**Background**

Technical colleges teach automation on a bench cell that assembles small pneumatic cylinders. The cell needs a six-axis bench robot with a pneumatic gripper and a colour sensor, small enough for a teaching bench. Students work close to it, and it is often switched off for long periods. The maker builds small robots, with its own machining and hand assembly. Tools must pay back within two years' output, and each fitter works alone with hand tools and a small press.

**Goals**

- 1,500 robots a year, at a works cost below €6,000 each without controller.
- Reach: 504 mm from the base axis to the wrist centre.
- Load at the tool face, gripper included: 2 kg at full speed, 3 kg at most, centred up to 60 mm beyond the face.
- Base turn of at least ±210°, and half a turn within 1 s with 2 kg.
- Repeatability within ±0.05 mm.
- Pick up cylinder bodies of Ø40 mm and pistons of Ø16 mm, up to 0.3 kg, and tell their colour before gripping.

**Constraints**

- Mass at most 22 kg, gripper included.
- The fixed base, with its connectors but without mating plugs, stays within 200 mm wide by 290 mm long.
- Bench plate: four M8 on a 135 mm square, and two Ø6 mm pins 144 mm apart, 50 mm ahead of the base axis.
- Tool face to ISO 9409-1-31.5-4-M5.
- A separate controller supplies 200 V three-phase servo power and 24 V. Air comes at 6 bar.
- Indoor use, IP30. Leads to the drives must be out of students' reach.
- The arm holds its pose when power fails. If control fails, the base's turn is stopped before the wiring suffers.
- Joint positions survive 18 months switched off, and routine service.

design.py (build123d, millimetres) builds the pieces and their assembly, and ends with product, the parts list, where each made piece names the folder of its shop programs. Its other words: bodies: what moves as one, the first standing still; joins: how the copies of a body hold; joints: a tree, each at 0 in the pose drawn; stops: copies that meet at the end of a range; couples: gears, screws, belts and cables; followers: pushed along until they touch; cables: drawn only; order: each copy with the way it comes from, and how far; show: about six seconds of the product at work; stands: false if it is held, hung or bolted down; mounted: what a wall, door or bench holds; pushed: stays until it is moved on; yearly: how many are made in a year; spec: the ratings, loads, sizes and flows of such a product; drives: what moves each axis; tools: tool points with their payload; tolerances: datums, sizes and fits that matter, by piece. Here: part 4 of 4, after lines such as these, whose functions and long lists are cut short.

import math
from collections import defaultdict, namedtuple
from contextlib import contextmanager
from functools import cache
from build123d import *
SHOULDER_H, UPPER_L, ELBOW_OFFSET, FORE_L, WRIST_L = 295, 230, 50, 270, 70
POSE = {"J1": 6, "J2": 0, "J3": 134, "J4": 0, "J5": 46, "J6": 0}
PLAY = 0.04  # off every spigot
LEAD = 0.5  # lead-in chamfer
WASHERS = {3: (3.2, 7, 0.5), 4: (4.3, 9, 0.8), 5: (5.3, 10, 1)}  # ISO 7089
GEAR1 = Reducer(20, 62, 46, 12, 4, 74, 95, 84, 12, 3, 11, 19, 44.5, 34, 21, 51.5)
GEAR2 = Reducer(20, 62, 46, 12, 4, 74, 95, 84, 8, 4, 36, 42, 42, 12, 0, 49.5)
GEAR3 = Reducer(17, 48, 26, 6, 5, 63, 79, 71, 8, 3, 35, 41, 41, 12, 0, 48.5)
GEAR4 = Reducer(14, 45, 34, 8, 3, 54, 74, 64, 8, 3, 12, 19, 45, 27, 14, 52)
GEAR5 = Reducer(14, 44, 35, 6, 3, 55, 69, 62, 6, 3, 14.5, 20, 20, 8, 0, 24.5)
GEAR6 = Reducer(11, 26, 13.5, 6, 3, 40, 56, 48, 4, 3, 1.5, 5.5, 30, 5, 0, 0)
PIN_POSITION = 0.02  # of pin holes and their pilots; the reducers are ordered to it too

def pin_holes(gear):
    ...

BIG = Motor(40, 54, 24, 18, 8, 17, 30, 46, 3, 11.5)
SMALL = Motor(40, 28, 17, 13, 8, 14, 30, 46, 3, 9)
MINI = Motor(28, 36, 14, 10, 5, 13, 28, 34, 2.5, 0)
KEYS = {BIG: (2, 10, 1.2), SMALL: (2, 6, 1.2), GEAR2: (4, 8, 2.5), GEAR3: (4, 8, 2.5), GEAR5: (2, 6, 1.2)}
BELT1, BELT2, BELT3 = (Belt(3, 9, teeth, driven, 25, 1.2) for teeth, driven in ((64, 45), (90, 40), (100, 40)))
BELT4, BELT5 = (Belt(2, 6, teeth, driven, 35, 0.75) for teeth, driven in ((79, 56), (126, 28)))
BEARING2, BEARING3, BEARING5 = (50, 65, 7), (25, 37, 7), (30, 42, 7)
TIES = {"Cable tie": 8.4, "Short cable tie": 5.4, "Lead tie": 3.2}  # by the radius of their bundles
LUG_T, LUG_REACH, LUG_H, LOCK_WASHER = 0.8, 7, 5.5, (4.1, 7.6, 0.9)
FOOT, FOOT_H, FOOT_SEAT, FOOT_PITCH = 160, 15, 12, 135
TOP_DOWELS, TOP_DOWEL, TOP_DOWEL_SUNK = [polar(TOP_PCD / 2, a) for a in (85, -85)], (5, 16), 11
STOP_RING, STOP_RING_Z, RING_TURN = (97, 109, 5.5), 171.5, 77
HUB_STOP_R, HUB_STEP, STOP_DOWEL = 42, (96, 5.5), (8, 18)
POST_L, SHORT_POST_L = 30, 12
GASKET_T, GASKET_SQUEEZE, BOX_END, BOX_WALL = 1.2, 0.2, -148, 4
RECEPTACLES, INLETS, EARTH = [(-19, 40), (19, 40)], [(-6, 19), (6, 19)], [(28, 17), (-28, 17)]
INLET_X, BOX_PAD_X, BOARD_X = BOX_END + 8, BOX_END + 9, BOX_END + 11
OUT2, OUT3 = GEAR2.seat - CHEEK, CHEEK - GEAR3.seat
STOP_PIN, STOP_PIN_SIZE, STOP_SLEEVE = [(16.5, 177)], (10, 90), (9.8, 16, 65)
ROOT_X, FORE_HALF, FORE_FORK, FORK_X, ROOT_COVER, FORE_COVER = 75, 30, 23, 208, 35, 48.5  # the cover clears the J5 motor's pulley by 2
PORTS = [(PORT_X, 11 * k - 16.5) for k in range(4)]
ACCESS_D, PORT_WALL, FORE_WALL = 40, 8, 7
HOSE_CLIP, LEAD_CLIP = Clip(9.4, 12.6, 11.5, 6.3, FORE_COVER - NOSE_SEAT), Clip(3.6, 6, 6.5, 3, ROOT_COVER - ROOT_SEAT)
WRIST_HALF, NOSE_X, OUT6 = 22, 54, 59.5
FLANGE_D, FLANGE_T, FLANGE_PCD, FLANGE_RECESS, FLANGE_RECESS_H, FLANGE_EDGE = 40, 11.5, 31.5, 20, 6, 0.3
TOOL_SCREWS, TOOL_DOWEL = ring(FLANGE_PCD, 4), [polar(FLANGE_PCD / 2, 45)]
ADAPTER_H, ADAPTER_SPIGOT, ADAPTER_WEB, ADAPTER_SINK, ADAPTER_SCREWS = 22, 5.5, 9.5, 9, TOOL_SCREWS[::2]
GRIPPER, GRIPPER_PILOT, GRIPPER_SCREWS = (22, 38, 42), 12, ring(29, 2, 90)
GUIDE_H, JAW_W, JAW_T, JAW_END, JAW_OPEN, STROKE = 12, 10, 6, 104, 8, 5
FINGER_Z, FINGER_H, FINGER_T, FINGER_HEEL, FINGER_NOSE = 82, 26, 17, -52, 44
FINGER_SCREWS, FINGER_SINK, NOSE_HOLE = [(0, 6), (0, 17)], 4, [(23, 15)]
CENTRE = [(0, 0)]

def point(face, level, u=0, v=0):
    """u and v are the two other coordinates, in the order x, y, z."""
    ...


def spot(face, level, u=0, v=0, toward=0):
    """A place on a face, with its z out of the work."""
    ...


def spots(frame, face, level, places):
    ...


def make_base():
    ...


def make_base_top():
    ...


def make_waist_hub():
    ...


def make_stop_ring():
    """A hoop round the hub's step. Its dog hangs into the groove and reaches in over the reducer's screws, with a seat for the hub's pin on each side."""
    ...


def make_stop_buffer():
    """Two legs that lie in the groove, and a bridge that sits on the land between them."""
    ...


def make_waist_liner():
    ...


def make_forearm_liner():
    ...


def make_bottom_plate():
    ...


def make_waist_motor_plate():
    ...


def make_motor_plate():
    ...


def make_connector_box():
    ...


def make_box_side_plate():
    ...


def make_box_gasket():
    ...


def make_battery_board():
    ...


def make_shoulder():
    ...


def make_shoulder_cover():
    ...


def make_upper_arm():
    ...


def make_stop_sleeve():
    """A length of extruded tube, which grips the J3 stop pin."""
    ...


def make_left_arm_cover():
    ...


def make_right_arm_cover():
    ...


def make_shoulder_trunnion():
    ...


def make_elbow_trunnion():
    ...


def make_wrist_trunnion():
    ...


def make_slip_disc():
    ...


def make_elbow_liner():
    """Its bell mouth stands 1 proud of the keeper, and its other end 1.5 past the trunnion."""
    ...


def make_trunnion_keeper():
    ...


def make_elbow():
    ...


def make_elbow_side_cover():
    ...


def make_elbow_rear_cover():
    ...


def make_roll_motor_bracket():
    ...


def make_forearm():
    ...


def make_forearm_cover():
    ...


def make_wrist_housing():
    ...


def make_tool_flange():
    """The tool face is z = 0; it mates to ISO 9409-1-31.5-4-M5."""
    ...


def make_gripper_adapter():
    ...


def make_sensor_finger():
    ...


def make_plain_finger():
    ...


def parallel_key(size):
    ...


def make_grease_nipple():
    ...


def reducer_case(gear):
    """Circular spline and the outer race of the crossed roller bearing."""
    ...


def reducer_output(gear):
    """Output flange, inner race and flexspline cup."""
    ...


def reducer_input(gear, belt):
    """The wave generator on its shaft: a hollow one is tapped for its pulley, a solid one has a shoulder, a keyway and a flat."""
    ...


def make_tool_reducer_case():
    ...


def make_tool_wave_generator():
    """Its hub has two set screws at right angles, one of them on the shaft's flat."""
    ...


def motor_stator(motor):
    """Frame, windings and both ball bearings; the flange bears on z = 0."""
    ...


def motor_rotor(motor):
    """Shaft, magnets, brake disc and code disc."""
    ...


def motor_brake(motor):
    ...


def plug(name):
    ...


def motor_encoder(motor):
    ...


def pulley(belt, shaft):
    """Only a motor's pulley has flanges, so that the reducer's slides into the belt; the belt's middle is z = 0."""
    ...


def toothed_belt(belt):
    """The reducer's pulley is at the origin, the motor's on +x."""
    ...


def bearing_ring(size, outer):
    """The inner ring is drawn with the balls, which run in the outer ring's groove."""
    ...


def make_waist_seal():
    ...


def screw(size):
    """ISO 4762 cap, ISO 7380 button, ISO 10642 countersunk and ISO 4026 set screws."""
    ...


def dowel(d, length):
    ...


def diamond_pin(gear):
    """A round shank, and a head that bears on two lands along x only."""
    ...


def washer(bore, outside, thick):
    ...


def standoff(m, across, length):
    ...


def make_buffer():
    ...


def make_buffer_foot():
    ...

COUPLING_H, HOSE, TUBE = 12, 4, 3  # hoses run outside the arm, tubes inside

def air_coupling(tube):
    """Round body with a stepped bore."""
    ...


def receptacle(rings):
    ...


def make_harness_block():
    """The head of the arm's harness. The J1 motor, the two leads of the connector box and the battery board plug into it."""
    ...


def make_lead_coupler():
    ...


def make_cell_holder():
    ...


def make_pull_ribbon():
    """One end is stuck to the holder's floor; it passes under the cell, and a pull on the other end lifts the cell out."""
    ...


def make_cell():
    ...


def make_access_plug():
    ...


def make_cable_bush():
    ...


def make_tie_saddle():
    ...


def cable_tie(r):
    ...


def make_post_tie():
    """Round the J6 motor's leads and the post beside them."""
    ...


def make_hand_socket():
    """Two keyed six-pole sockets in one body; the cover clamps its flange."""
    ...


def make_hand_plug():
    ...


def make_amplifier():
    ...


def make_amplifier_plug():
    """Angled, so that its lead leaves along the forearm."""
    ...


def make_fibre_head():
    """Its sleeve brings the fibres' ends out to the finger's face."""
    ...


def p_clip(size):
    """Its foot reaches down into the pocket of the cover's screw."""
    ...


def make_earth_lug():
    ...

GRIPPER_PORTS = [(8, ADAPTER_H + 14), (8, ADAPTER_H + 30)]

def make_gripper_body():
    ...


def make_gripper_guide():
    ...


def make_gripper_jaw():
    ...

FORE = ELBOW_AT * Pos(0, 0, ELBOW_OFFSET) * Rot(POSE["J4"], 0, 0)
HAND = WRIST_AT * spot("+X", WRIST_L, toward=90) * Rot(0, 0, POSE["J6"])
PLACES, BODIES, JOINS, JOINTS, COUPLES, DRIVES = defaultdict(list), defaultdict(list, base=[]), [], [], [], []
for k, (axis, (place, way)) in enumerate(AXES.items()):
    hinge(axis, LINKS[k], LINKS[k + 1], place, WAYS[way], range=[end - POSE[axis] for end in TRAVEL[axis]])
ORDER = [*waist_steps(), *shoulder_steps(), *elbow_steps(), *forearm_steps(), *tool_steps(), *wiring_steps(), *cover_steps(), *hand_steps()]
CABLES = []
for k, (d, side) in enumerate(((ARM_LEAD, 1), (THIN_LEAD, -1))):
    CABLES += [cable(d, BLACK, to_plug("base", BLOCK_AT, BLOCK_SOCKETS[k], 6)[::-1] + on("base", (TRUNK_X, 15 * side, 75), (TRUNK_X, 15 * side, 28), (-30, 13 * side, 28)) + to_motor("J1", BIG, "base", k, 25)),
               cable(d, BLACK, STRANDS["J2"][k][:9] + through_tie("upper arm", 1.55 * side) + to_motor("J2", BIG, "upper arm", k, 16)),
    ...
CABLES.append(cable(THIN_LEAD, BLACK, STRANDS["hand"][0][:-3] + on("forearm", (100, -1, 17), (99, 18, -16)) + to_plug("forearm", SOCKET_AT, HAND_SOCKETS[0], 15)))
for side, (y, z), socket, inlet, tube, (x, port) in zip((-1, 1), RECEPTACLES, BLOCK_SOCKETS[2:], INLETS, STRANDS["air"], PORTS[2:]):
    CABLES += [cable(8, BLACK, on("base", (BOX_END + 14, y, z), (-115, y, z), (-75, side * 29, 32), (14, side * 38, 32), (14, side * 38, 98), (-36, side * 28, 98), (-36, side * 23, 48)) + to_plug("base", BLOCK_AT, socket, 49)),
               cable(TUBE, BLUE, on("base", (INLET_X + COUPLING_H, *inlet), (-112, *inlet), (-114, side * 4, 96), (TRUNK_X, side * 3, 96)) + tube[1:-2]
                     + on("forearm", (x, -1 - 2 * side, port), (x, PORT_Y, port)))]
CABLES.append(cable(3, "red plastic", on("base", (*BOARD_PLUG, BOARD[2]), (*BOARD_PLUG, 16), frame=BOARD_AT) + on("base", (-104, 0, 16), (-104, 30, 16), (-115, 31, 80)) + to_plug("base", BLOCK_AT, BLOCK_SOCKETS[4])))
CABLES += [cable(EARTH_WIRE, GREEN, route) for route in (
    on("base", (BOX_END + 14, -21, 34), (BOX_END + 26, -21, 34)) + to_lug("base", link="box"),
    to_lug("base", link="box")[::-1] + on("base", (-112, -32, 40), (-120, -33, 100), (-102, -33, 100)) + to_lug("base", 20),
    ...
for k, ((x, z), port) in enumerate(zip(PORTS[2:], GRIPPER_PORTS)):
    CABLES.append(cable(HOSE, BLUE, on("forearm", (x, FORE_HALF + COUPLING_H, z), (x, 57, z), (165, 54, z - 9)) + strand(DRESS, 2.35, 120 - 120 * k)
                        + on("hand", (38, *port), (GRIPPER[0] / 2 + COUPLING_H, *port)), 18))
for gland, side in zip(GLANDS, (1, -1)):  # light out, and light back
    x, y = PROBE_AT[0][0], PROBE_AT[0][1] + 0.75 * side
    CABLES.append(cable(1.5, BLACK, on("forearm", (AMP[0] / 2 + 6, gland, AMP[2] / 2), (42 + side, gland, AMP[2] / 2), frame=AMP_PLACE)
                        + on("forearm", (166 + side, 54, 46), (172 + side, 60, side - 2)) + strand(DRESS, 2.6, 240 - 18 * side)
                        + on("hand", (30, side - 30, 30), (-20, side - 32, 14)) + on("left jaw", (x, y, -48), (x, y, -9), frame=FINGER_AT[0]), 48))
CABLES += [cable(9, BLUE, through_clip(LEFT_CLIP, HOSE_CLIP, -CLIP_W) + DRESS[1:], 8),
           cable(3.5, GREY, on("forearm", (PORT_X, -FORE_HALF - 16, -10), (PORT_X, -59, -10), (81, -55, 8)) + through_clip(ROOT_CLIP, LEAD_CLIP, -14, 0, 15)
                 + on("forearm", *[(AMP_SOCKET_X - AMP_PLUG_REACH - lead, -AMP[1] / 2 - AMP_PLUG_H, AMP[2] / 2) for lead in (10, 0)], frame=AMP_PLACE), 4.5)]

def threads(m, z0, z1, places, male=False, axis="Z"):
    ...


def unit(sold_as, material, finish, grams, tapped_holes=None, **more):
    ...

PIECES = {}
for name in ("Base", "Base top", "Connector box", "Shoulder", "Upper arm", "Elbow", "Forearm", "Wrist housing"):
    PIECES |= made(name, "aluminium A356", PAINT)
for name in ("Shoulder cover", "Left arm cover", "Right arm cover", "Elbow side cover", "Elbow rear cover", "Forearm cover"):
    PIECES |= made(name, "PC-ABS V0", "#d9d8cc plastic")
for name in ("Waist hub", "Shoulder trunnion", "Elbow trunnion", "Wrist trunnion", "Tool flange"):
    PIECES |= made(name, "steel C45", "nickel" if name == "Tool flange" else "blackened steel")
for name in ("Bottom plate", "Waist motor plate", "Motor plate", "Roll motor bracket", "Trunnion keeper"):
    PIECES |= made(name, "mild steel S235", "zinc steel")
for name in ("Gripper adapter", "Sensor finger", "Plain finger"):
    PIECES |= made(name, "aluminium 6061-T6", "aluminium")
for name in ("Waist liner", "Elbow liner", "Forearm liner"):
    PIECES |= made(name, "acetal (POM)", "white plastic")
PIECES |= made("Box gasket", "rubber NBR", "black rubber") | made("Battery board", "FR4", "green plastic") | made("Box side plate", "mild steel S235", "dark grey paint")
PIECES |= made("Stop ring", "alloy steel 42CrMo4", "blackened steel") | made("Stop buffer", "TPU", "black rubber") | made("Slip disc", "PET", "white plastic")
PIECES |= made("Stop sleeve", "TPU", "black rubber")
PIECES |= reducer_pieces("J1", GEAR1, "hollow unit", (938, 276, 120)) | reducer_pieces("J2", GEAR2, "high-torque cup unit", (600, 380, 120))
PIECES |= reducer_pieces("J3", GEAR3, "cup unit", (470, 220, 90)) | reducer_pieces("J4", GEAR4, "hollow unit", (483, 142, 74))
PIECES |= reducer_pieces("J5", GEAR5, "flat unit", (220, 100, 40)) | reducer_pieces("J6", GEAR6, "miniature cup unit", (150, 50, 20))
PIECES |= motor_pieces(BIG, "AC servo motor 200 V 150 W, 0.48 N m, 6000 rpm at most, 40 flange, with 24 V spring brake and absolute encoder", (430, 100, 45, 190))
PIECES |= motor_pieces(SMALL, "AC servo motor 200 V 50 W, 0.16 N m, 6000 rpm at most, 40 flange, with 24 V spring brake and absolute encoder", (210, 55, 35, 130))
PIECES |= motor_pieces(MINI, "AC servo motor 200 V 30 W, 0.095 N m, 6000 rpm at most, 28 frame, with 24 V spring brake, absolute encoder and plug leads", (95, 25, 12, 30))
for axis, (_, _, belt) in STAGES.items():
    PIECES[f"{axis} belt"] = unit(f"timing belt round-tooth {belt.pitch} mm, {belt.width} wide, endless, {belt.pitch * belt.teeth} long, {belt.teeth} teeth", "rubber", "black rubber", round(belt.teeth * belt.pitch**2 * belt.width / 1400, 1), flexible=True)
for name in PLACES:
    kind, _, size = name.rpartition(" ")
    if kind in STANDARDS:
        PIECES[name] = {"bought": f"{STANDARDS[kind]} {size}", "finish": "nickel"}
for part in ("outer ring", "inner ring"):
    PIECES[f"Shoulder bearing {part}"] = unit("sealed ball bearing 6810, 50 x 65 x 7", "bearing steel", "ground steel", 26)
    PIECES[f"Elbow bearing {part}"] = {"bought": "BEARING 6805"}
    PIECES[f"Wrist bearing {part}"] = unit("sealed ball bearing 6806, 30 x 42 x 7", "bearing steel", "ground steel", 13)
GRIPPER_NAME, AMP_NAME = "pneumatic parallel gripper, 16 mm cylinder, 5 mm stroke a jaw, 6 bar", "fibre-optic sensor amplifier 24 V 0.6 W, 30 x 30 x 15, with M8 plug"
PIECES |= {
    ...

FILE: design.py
    "Signal plug": unit("cable plug, 6 poles, 30 V, 1 A, latching, with snap-in crimp contacts", "PBT-GF30 V0", "black plastic", 1),
    "Power lead plug": unit("cable plug, 24 poles, 250 V, 5 A, latching", "PBT-GF30 V0", "white plastic", 4),
    "Signal lead plug": unit("cable plug, 26 poles, 60 V, 2 A, latching", "PBT-GF30 V0", "black plastic", 4),
    "Pull ribbon": unit("pull ribbon 8 mm with one self-adhesive end", "PET", "red plastic", 0.2),
    "Cell holder": unit("battery holder with spring clips, 1 x 1/2 AA, solder pins", "PA6", "black plastic", 3),
    "Backup cell": unit("lithium primary cell ER14250, 1/2 AA, 3.6 V, 1.2 Ah", "steel", "#7a3fa0 plastic", 10),
    "Access plug": unit("push-in hole plug 40 mm", "LDPE", "#d9d8cc plastic", 2),
    "Hand socket": unit("panel socket, 2 x 6 poles, 30 V, 2 A", "PBT-GF30", "black plastic", 10),
    "Hand plug": unit("cable plug, 6 poles, 30 V, 2 A", "PBT-GF30", "black plastic", 3),
    "Amplifier": unit(AMP_NAME, "PBT-GF30", "light grey plastic", 18),
    "Amplifier plug": unit(AMP_NAME, "PA6", "black plastic", 3),
    "Fibre head": unit("fibre-optic diffuse head M4 with 3 mm sleeve", "brass", "nickel", 3, threads(4, 0, -8, CENTRE, True)),
    "Hose clip": unit("screw-on nylon cable clip 9.5 mm with stand-off foot, M3", "PA6", "white plastic", 1),
    "Lead clip": unit("screw-on nylon cable clip 3.5 mm with stand-off foot, M3", "PA6", "white plastic", 0.4),
    "Gripper body": unit(GRIPPER_NAME, "aluminium 6061", "aluminium", 110, threads(4, ADAPTER_H, ADAPTER_H + 9, GRIPPER_SCREWS) + threads(5, GRIPPER[0] / 2, GRIPPER[0] / 2 - 5, GRIPPER_PORTS, axis="X")),
    "Gripper guide": unit(GRIPPER_NAME, "aluminium 6061", "#1d2a55 paint", 30),
    "Gripper jaw": unit(GRIPPER_NAME, "steel", "blackened steel", 22, threads(3, JAW_OPEN + JAW_T, JAW_OPEN, [(x, FINGER_Z + z) for x, z in FINGER_SCREWS], axis="Y")),
}


def air_way(place, wall):
    """From one coupling through a wall to the next."""
    return {"of": "air", "bar": 6, "in": list((place * Pos(0, 0, 8)).position), "out": list((place * Pos(0, 0, -wall - 8)).position), "bore": 2}


def located(face, pilot, holes):
    """The face that a piece seats on and its pilot are the datums of its locating holes."""
    features = [{"at": list(at), "size": "H7", "position": PIN_POSITION} for at in holes]
    return {"datums": [list(face), list(pilot)], "features": [{"at": list(pilot), "position": PIN_POSITION}, *features]}


def output_seat(gear, face, level, more_holes=()):
    out, r = int(face[0] + "1"), gear.out / 2
    return located(point(face, level, r - 1), point(face, level + out * LEAD, r), [*[point(face, level - out, *p) for p in pin_holes(gear)], *more_holes])


def copies(piece, shape=None):
    """Every copy of a piece in its place; screws are drawn from their standard's name."""
    shape = screw(PIECES[piece]["bought"]) if shape is None else shape
    return [place * shape for place in PLACES[piece]]


if __name__ == "__main__":
    assembly = Compound(children=[
        *copies("Base", make_base()),  # Base
        *copies("Base top", make_base_top()),  # Base top
        *copies("Connector box", make_connector_box()),  # Connector box
        *copies("Shoulder", make_shoulder()),  # Shoulder
        *copies("Upper arm", make_upper_arm()),  # Upper arm
        *copies("Elbow", make_elbow()),  # Elbow
        *copies("Forearm", make_forearm()),  # Forearm
        *copies("Wrist housing", make_wrist_housing()),  # Wrist housing
        *copies("Shoulder cover", make_shoulder_cover()),  # Shoulder cover
        *copies("Left arm cover", make_left_arm_cover()),  # Left arm cover
        *copies("Right arm cover", make_right_arm_cover()),  # Right arm cover
        *copies("Elbow side cover", make_elbow_side_cover()),  # Elbow side cover
        *copies("Elbow rear cover", make_elbow_rear_cover()),  # Elbow rear cover
        *copies("Forearm cover", make_forearm_cover()),  # Forearm cover
        *copies("Waist hub", make_waist_hub()),  # Waist hub
        *copies("Shoulder trunnion", make_shoulder_trunnion()),  # Shoulder trunnion
        *copies("Elbow trunnion", make_elbow_trunnion()),  # Elbow trunnion
        *copies("Wrist trunnion", make_wrist_trunnion()),  # Wrist trunnion
        *copies("Tool flange", make_tool_flange()),  # Tool flange
        *copies("Bottom plate", make_bottom_plate()),  # Bottom plate
        *copies("Waist motor plate", make_waist_motor_plate()),  # Waist motor plate
        *copies("Motor plate", make_motor_plate()),  # Motor plate
        *copies("Trunnion keeper", make_trunnion_keeper()),  # Trunnion keeper
        *copies("Roll motor bracket", make_roll_motor_bracket()),  # Roll motor bracket
        *copies("Stop ring", make_stop_ring()),  # Stop ring
        *copies("Stop buffer", make_stop_buffer()),  # Stop buffer
        *copies("Stop sleeve", make_stop_sleeve()),  # Stop sleeve
        *copies("Box side plate", make_box_side_plate()),  # Box side plate

        *copies("Gripper adapter", make_gripper_adapter()),  # Gripper adapter
        *copies("Sensor finger", make_sensor_finger()),  # Sensor finger
        *copies("Plain finger", make_plain_finger()),  # Plain finger
        *copies("Waist liner", make_waist_liner()),  # Waist liner
        *copies("Elbow liner", make_elbow_liner()),  # Elbow liner
        *copies("Slip disc", make_slip_disc()),  # Slip disc
        *copies("Forearm liner", make_forearm_liner()),  # Forearm liner
        *copies("Box gasket", make_box_gasket()),  # Box gasket
        *copies("Battery board", make_battery_board()),  # Battery board
        *copies("J1 reducer case", reducer_case(GEAR1)),  # J1 reducer case
        *copies("J1 reducer output", reducer_output(GEAR1)),  # J1 reducer output
        *copies("J1 wave generator", reducer_input(GEAR1, BELT1)),  # J1 wave generator
        *copies("J2 reducer case", reducer_case(GEAR2)),  # J2 reducer case
        *copies("J2 reducer output", reducer_output(GEAR2)),  # J2 reducer output
        *copies("J2 wave generator", reducer_input(GEAR2, BELT2)),  # J2 wave generator
        *copies("J3 reducer case", reducer_case(GEAR3)),  # J3 reducer case
        *copies("J3 reducer output", reducer_output(GEAR3)),  # J3 reducer output
        *copies("J3 wave generator", reducer_input(GEAR3, BELT3)),  # J3 wave generator
        *copies("J4 reducer case", reducer_case(GEAR4)),  # J4 reducer case
        *copies("J4 reducer output", reducer_output(GEAR4)),  # J4 reducer output
        *copies("J4 wave generator", reducer_input(GEAR4, BELT4)),  # J4 wave generator
        *copies("J5 reducer case", reducer_case(GEAR5)),  # J5 reducer case
        *copies("J5 reducer output", reducer_output(GEAR5)),  # J5 reducer output
        *copies("J5 wave generator", reducer_input(GEAR5, BELT5)),  # J5 wave generator
        *copies("J6 reducer case", make_tool_reducer_case()),  # J6 reducer case
        *copies("J6 reducer output", reducer_output(GEAR6)),  # J6 reducer output
        *copies("J6 wave generator", make_tool_wave_generator()),  # J6 wave generator
        *copies("Arm motor stator", motor_stator(BIG)),  # Arm motor stator
        *copies("Arm motor rotor", motor_rotor(BIG)),  # Arm motor rotor
        *copies("Arm motor encoder", motor_encoder(BIG)),  # Arm motor encoder
        *copies("Arm motor brake", motor_brake(BIG)),  # Arm motor brake
        *copies("Wrist motor stator", motor_stator(SMALL)),  # Wrist motor stator
        *copies("Wrist motor rotor", motor_rotor(SMALL)),  # Wrist motor rotor
        *copies("Wrist motor encoder", motor_encoder(SMALL)),  # Wrist motor encoder
        *copies("Wrist motor brake", motor_brake(SMALL)),  # Wrist motor brake
        *copies("Tool motor stator", motor_stator(MINI)),  # Tool motor stator
        *copies("Tool motor rotor", motor_rotor(MINI)),  # Tool motor rotor
        *copies("Tool motor encoder", motor_encoder(MINI)),  # Tool motor encoder
        *copies("Tool motor brake", motor_brake(MINI)),  # Tool motor brake
        *copies("J1 belt", toothed_belt(BELT1)),  # J1 belt
        *copies("J2 belt", toothed_belt(BELT2)),  # J2 belt
        *copies("J3 belt", toothed_belt(BELT3)),  # J3 belt
        *copies("J4 belt", toothed_belt(BELT4)),  # J4 belt
        *copies("J5 belt", toothed_belt(BELT5)),  # J5 belt
        *copies("Screw M3x8"),  # Screw M3x8
        *copies("Set screw M3x4"),  # Set screw M3x4
        *copies("Screw M4x12"),  # Screw M4x12
        *copies("Screw M4x10"),  # Screw M4x10
        *copies("Screw M5x16"),  # Screw M5x16
        *copies("Screw M5x12"),  # Screw M5x12
        *copies("Button screw M4x8"),  # Button screw M4x8
        *copies("Button screw M3x8"),  # Button screw M3x8
        *copies("Button screw M3x6"),  # Button screw M3x6
        *copies("Screw M3x12"),  # Screw M3x12
        *copies("Screw M3x10"),  # Screw M3x10
        *copies("Screw M3x14"),  # Screw M3x14
        *copies("Screw M2.5x8"),  # Screw M2.5x8
        *copies("Screw M4x40"),  # Screw M4x40
        *copies("Countersunk screw M3x8"),  # Countersunk screw M3x8
        *copies("Screw M3x25"),  # Screw M3x25
        *copies("Screw M3x16"),  # Screw M3x16
        *copies("Screw M4x20"),  # Screw M4x20
        *copies("Screw M3x20"),  # Screw M3x20
        *copies("Shoulder bearing outer ring", bearing_ring(BEARING2, outer=True)),  # Shoulder bearing outer ring
        *copies("Elbow bearing outer ring", bearing_ring(BEARING3, outer=True)),  # Elbow bearing outer ring
        *copies("Wrist bearing outer ring", bearing_ring(BEARING5, outer=True)),  # Wrist bearing outer ring
        *copies("Shoulder bearing inner ring", bearing_ring(BEARING2, outer=False)),  # Shoulder bearing inner ring
        *copies("Elbow bearing inner ring", bearing_ring(BEARING3, outer=False)),  # Elbow bearing inner ring
        *copies("Wrist bearing inner ring", bearing_ring(BEARING5, outer=False)),  # Wrist bearing inner ring
        *copies("Arm motor pulley", pulley(BELT1, BIG)),  # Arm motor pulley
        *copies("Wrist motor pulley", pulley(BELT4, SMALL)),  # Wrist motor pulley
        *copies("Waist pulley", pulley(BELT1, GEAR1)),  # Waist pulley
        *copies("Arm reducer pulley", pulley(BELT2, GEAR2)),  # Arm reducer pulley
        *copies("Roll pulley", pulley(BELT4, GEAR4)),  # Roll pulley
        *copies("Wrist reducer pulley", pulley(BELT5, GEAR5)),  # Wrist reducer pulley
        *copies("Key 2x2x6", parallel_key(KEYS[SMALL])),  # Key 2x2x6
        *copies("Key 2x2x10", parallel_key(KEYS[BIG])),  # Key 2x2x10
        *copies("Key 4x4x8", parallel_key(KEYS[GEAR2])),  # Key 4x4x8
        *copies("Washer M3", washer(*WASHERS[3])),  # Washer M3
        *copies("Washer M4", washer(*WASHERS[4])),  # Washer M4
        *copies("Washer M5", washer(*WASHERS[5])),  # Washer M5
        *copies("Spring washer M4", washer(*LOCK_WASHER)),  # Spring washer M4
        *copies("Diamond pin 2.5x6", diamond_pin(GEAR6)),  # Diamond pin 2.5x6
        *copies("Diamond pin 5x10", diamond_pin(GEAR3)),  # Diamond pin 5x10
        *copies("Dowel 5x10", dowel(5, 10)),  # Dowel 5x10
        *copies("Dowel 5x16", dowel(*TOP_DOWEL)),  # Dowel 5x16
        *copies("Waist stop pin", dowel(*STOP_DOWEL)),  # Waist stop pin
        *copies("Stop pin", dowel(*STOP_PIN_SIZE)),  # Stop pin
        *copies("Grease nipple", make_grease_nipple()),  # Grease nipple
        *copies("Tie saddle", make_tie_saddle()),  # Tie saddle
        *copies("Cable tie", cable_tie(TIES["Cable tie"])),  # Cable tie
        *copies("Short cable tie", cable_tie(TIES["Short cable tie"])),  # Short cable tie
        *copies("Lead tie", cable_tie(TIES["Lead tie"])),  # Lead tie
        *copies("Post tie", make_post_tie()),  # Post tie
        *copies("Power plug", plug("Power plug")),  # Power plug
        *copies("Signal plug", plug("Signal plug")),  # Signal plug
        *copies("Power lead plug", plug("Power lead plug")),  # Power lead plug
        *copies("Signal lead plug", plug("Signal lead plug")),  # Signal lead plug
        *copies("Lead coupler", make_lead_coupler()),  # Lead coupler
        *copies("Pull ribbon", make_pull_ribbon()),  # Pull ribbon
        *copies("Cable bush", make_cable_bush()),  # Cable bush
        *copies("Earth lug", make_earth_lug()),  # Earth lug
        *copies("Waist seal", make_waist_seal()),  # Waist seal
        *copies("Standoff", standoff(4, 7, POST_L)),  # Standoff
        *copies("Short standoff", standoff(3, 5.5, SHORT_POST_L)),  # Short standoff
        *copies("Buffer foot", make_buffer_foot()),  # Buffer foot
        *copies("Buffer", make_buffer()),  # Buffer
        *copies("Air coupling", air_coupling(HOSE)),  # Air coupling
        *copies("Inner air coupling", air_coupling(TUBE)),  # Inner air coupling
        *copies("Power receptacle", receptacle([(16, 14), (9, 8), (0, 1)])),  # Power receptacle
        *copies("Signal receptacle", receptacle([(16, 14), (10, 9), (4, 3)])),  # Signal receptacle
        *copies("Harness block", make_harness_block()),  # Harness block
        *copies("Cell holder", make_cell_holder()),  # Cell holder
        *copies("Backup cell", make_cell()),  # Backup cell
        *copies("Access plug", make_access_plug()),  # Access plug
        *copies("Hand socket", make_hand_socket()),  # Hand socket
        *copies("Hand plug", make_hand_plug()),  # Hand plug
        *copies("Amplifier", make_amplifier()),  # Amplifier
        *copies("Amplifier plug", make_amplifier_plug()),  # Amplifier plug
        *copies("Fibre head", make_fibre_head()),  # Fibre head
        *copies("Hose clip", p_clip(HOSE_CLIP)),  # Hose clip
        *copies("Lead clip", p_clip(LEAD_CLIP)),  # Lead clip
        *copies("Gripper body", make_gripper_body()),  # Gripper body
        *copies("Gripper guide", make_gripper_guide()),  # Gripper guide
        *copies("Gripper jaw", make_gripper_jaw()),  # Gripper jaw
    ])

product = {
    "name": "Six-axis training robot with pneumatic gripper",
    "yearly": 1500,
    "pieces": PIECES,
    "bodies": BODIES,
    "joins": JOINS,
    "joints": JOINTS,
    "couples": COUPLES,
    "drives": DRIVES,
    "stops": [{"joint": jaw, "at": end, "between": [f"Gripper jaw-{k}", "Gripper guide-1"]} for k, jaw in ((1, "left jaw"), (2, "right jaw")) for end in (0, STROKE)]
    + [{"joint": "stop ring", "at": end, "between": ["Stop ring-1", "Stop buffer-1"]} for end in (-RING_TURN, RING_TURN)],
    "followers": [{"joint": "stop ring", "between": ["Stop ring-1", "Waist stop pin-1"], "pushed": True}],
    "tools": [{"on": "Tool flange-1", "at": list(HAND.position), "payload_kg": 3}],  # the most that it may carry; 2 kg is its rating at full speed
    # Rails; all but the backup come fused from the controller, whose stop circuit cuts the inverters and lets the brakes close:
    #   inverters 1 to 6, 200 V three-phase, power receptacle (7 A a pin): J1 to J3 1.3 A (3.9 A peak), J4 and J5 0.6 A (1.8 A), J6 0.4 A (1.2 A)
    #   brake output, 24 V, 6 x 0.3 A, power receptacle: the six brakes
    #   protective earth, power receptacle: a 1.5 mm2 wire from lug to lug of box, base, shoulder, upper arm, elbow and forearm, and on to the J6 motor's frame (0.03 ohm)
    #   encoder supply, 5 V, 6 x 0.1 A, with a serial pair for each encoder, signal receptacle
    #   backup, 3.6 V, 0.2 mA, from the battery board to the six encoders
    #   hand supply, 24 V, 0.5 A, with four hand inputs, signal receptacle: hand socket, then the fibre amplifier
    # The three leads plug into the harness block. From it a power lead and a screened encoder lead run to each motor (to J6 by the coupler in the forearm),
    # and one lead to the hand socket.
    # Air, 6 bar, comes from a 5/2 valve on the bench: two inlets, two tubes in the trunk, two couplings on the forearm, and the gripper's two ports.
    # The forearm's two lower couplings are spare, and their tubes are left out
    "cables": CABLES,
    "order": ORDER,
    "tolerances": {"Shoulder": output_seat(GEAR2, "-Y", OUT2), "Elbow": output_seat(GEAR3, "+Y", OUT3),
                   "Tool flange": output_seat(GEAR6, "-Z", OUT6 - WRIST_L, [(*TOOL_DOWEL[0], -1), (FLANGE_RECESS / 2, 0, -1)]),
                   "Gripper adapter": located((FLANGE_RECESS / 2 + 1, 0, 0), ((FLANGE_RECESS - PLAY) / 2, 0, -1), [(*TOOL_DOWEL[0], 1)])},
    "show": [
        {"move": {"J1": -35, "J2": 30, "J3": -12, "J5": -18, "J6": -35}, "seconds": 1.2},
        {"move": {"left jaw": STROKE, "right jaw": STROKE}, "seconds": 0.3},
        {"move": {"J1": 0, "J2": -20, "J3": -45, "J4": 90, "J5": 10, "J6": 90}, "seconds": 1.4},
        {"move": {"J4": -60, "J5": -80, "J6": -120}, "seconds": 1},
        {"move": {"J1": 70, "J2": 42, "J3": -34, "J4": 0, "J5": -8, "J6": 70}, "seconds": 1.4},
        {"move": {"left jaw": 0, "right jaw": 0}, "seconds": 0.3},
        {"move": {axis: 0 for axis in POSE}, "seconds": 1.2},
    ],
    "stands": False,
    "mounted": ["Base-1"],
    "spec": {
        "grams": 19500,
        "ip": 30,
        "mates": [["Tool flange-1", f"PCD {FLANGE_PCD}"], ["Base-1", f"holes {FOOT_PITCH}"]],
        # The air's ways through the two walls; tubes and hoses join them up
        "flows": [air_way(spot("-X", BOX_END, *p), BOX_PAD_X - BOX_END) for p in INLETS] + [air_way(p, PORT_WALL) for p in spots(FORE, "+Y", FORE_HALF, PORTS[2:])],
    },
}
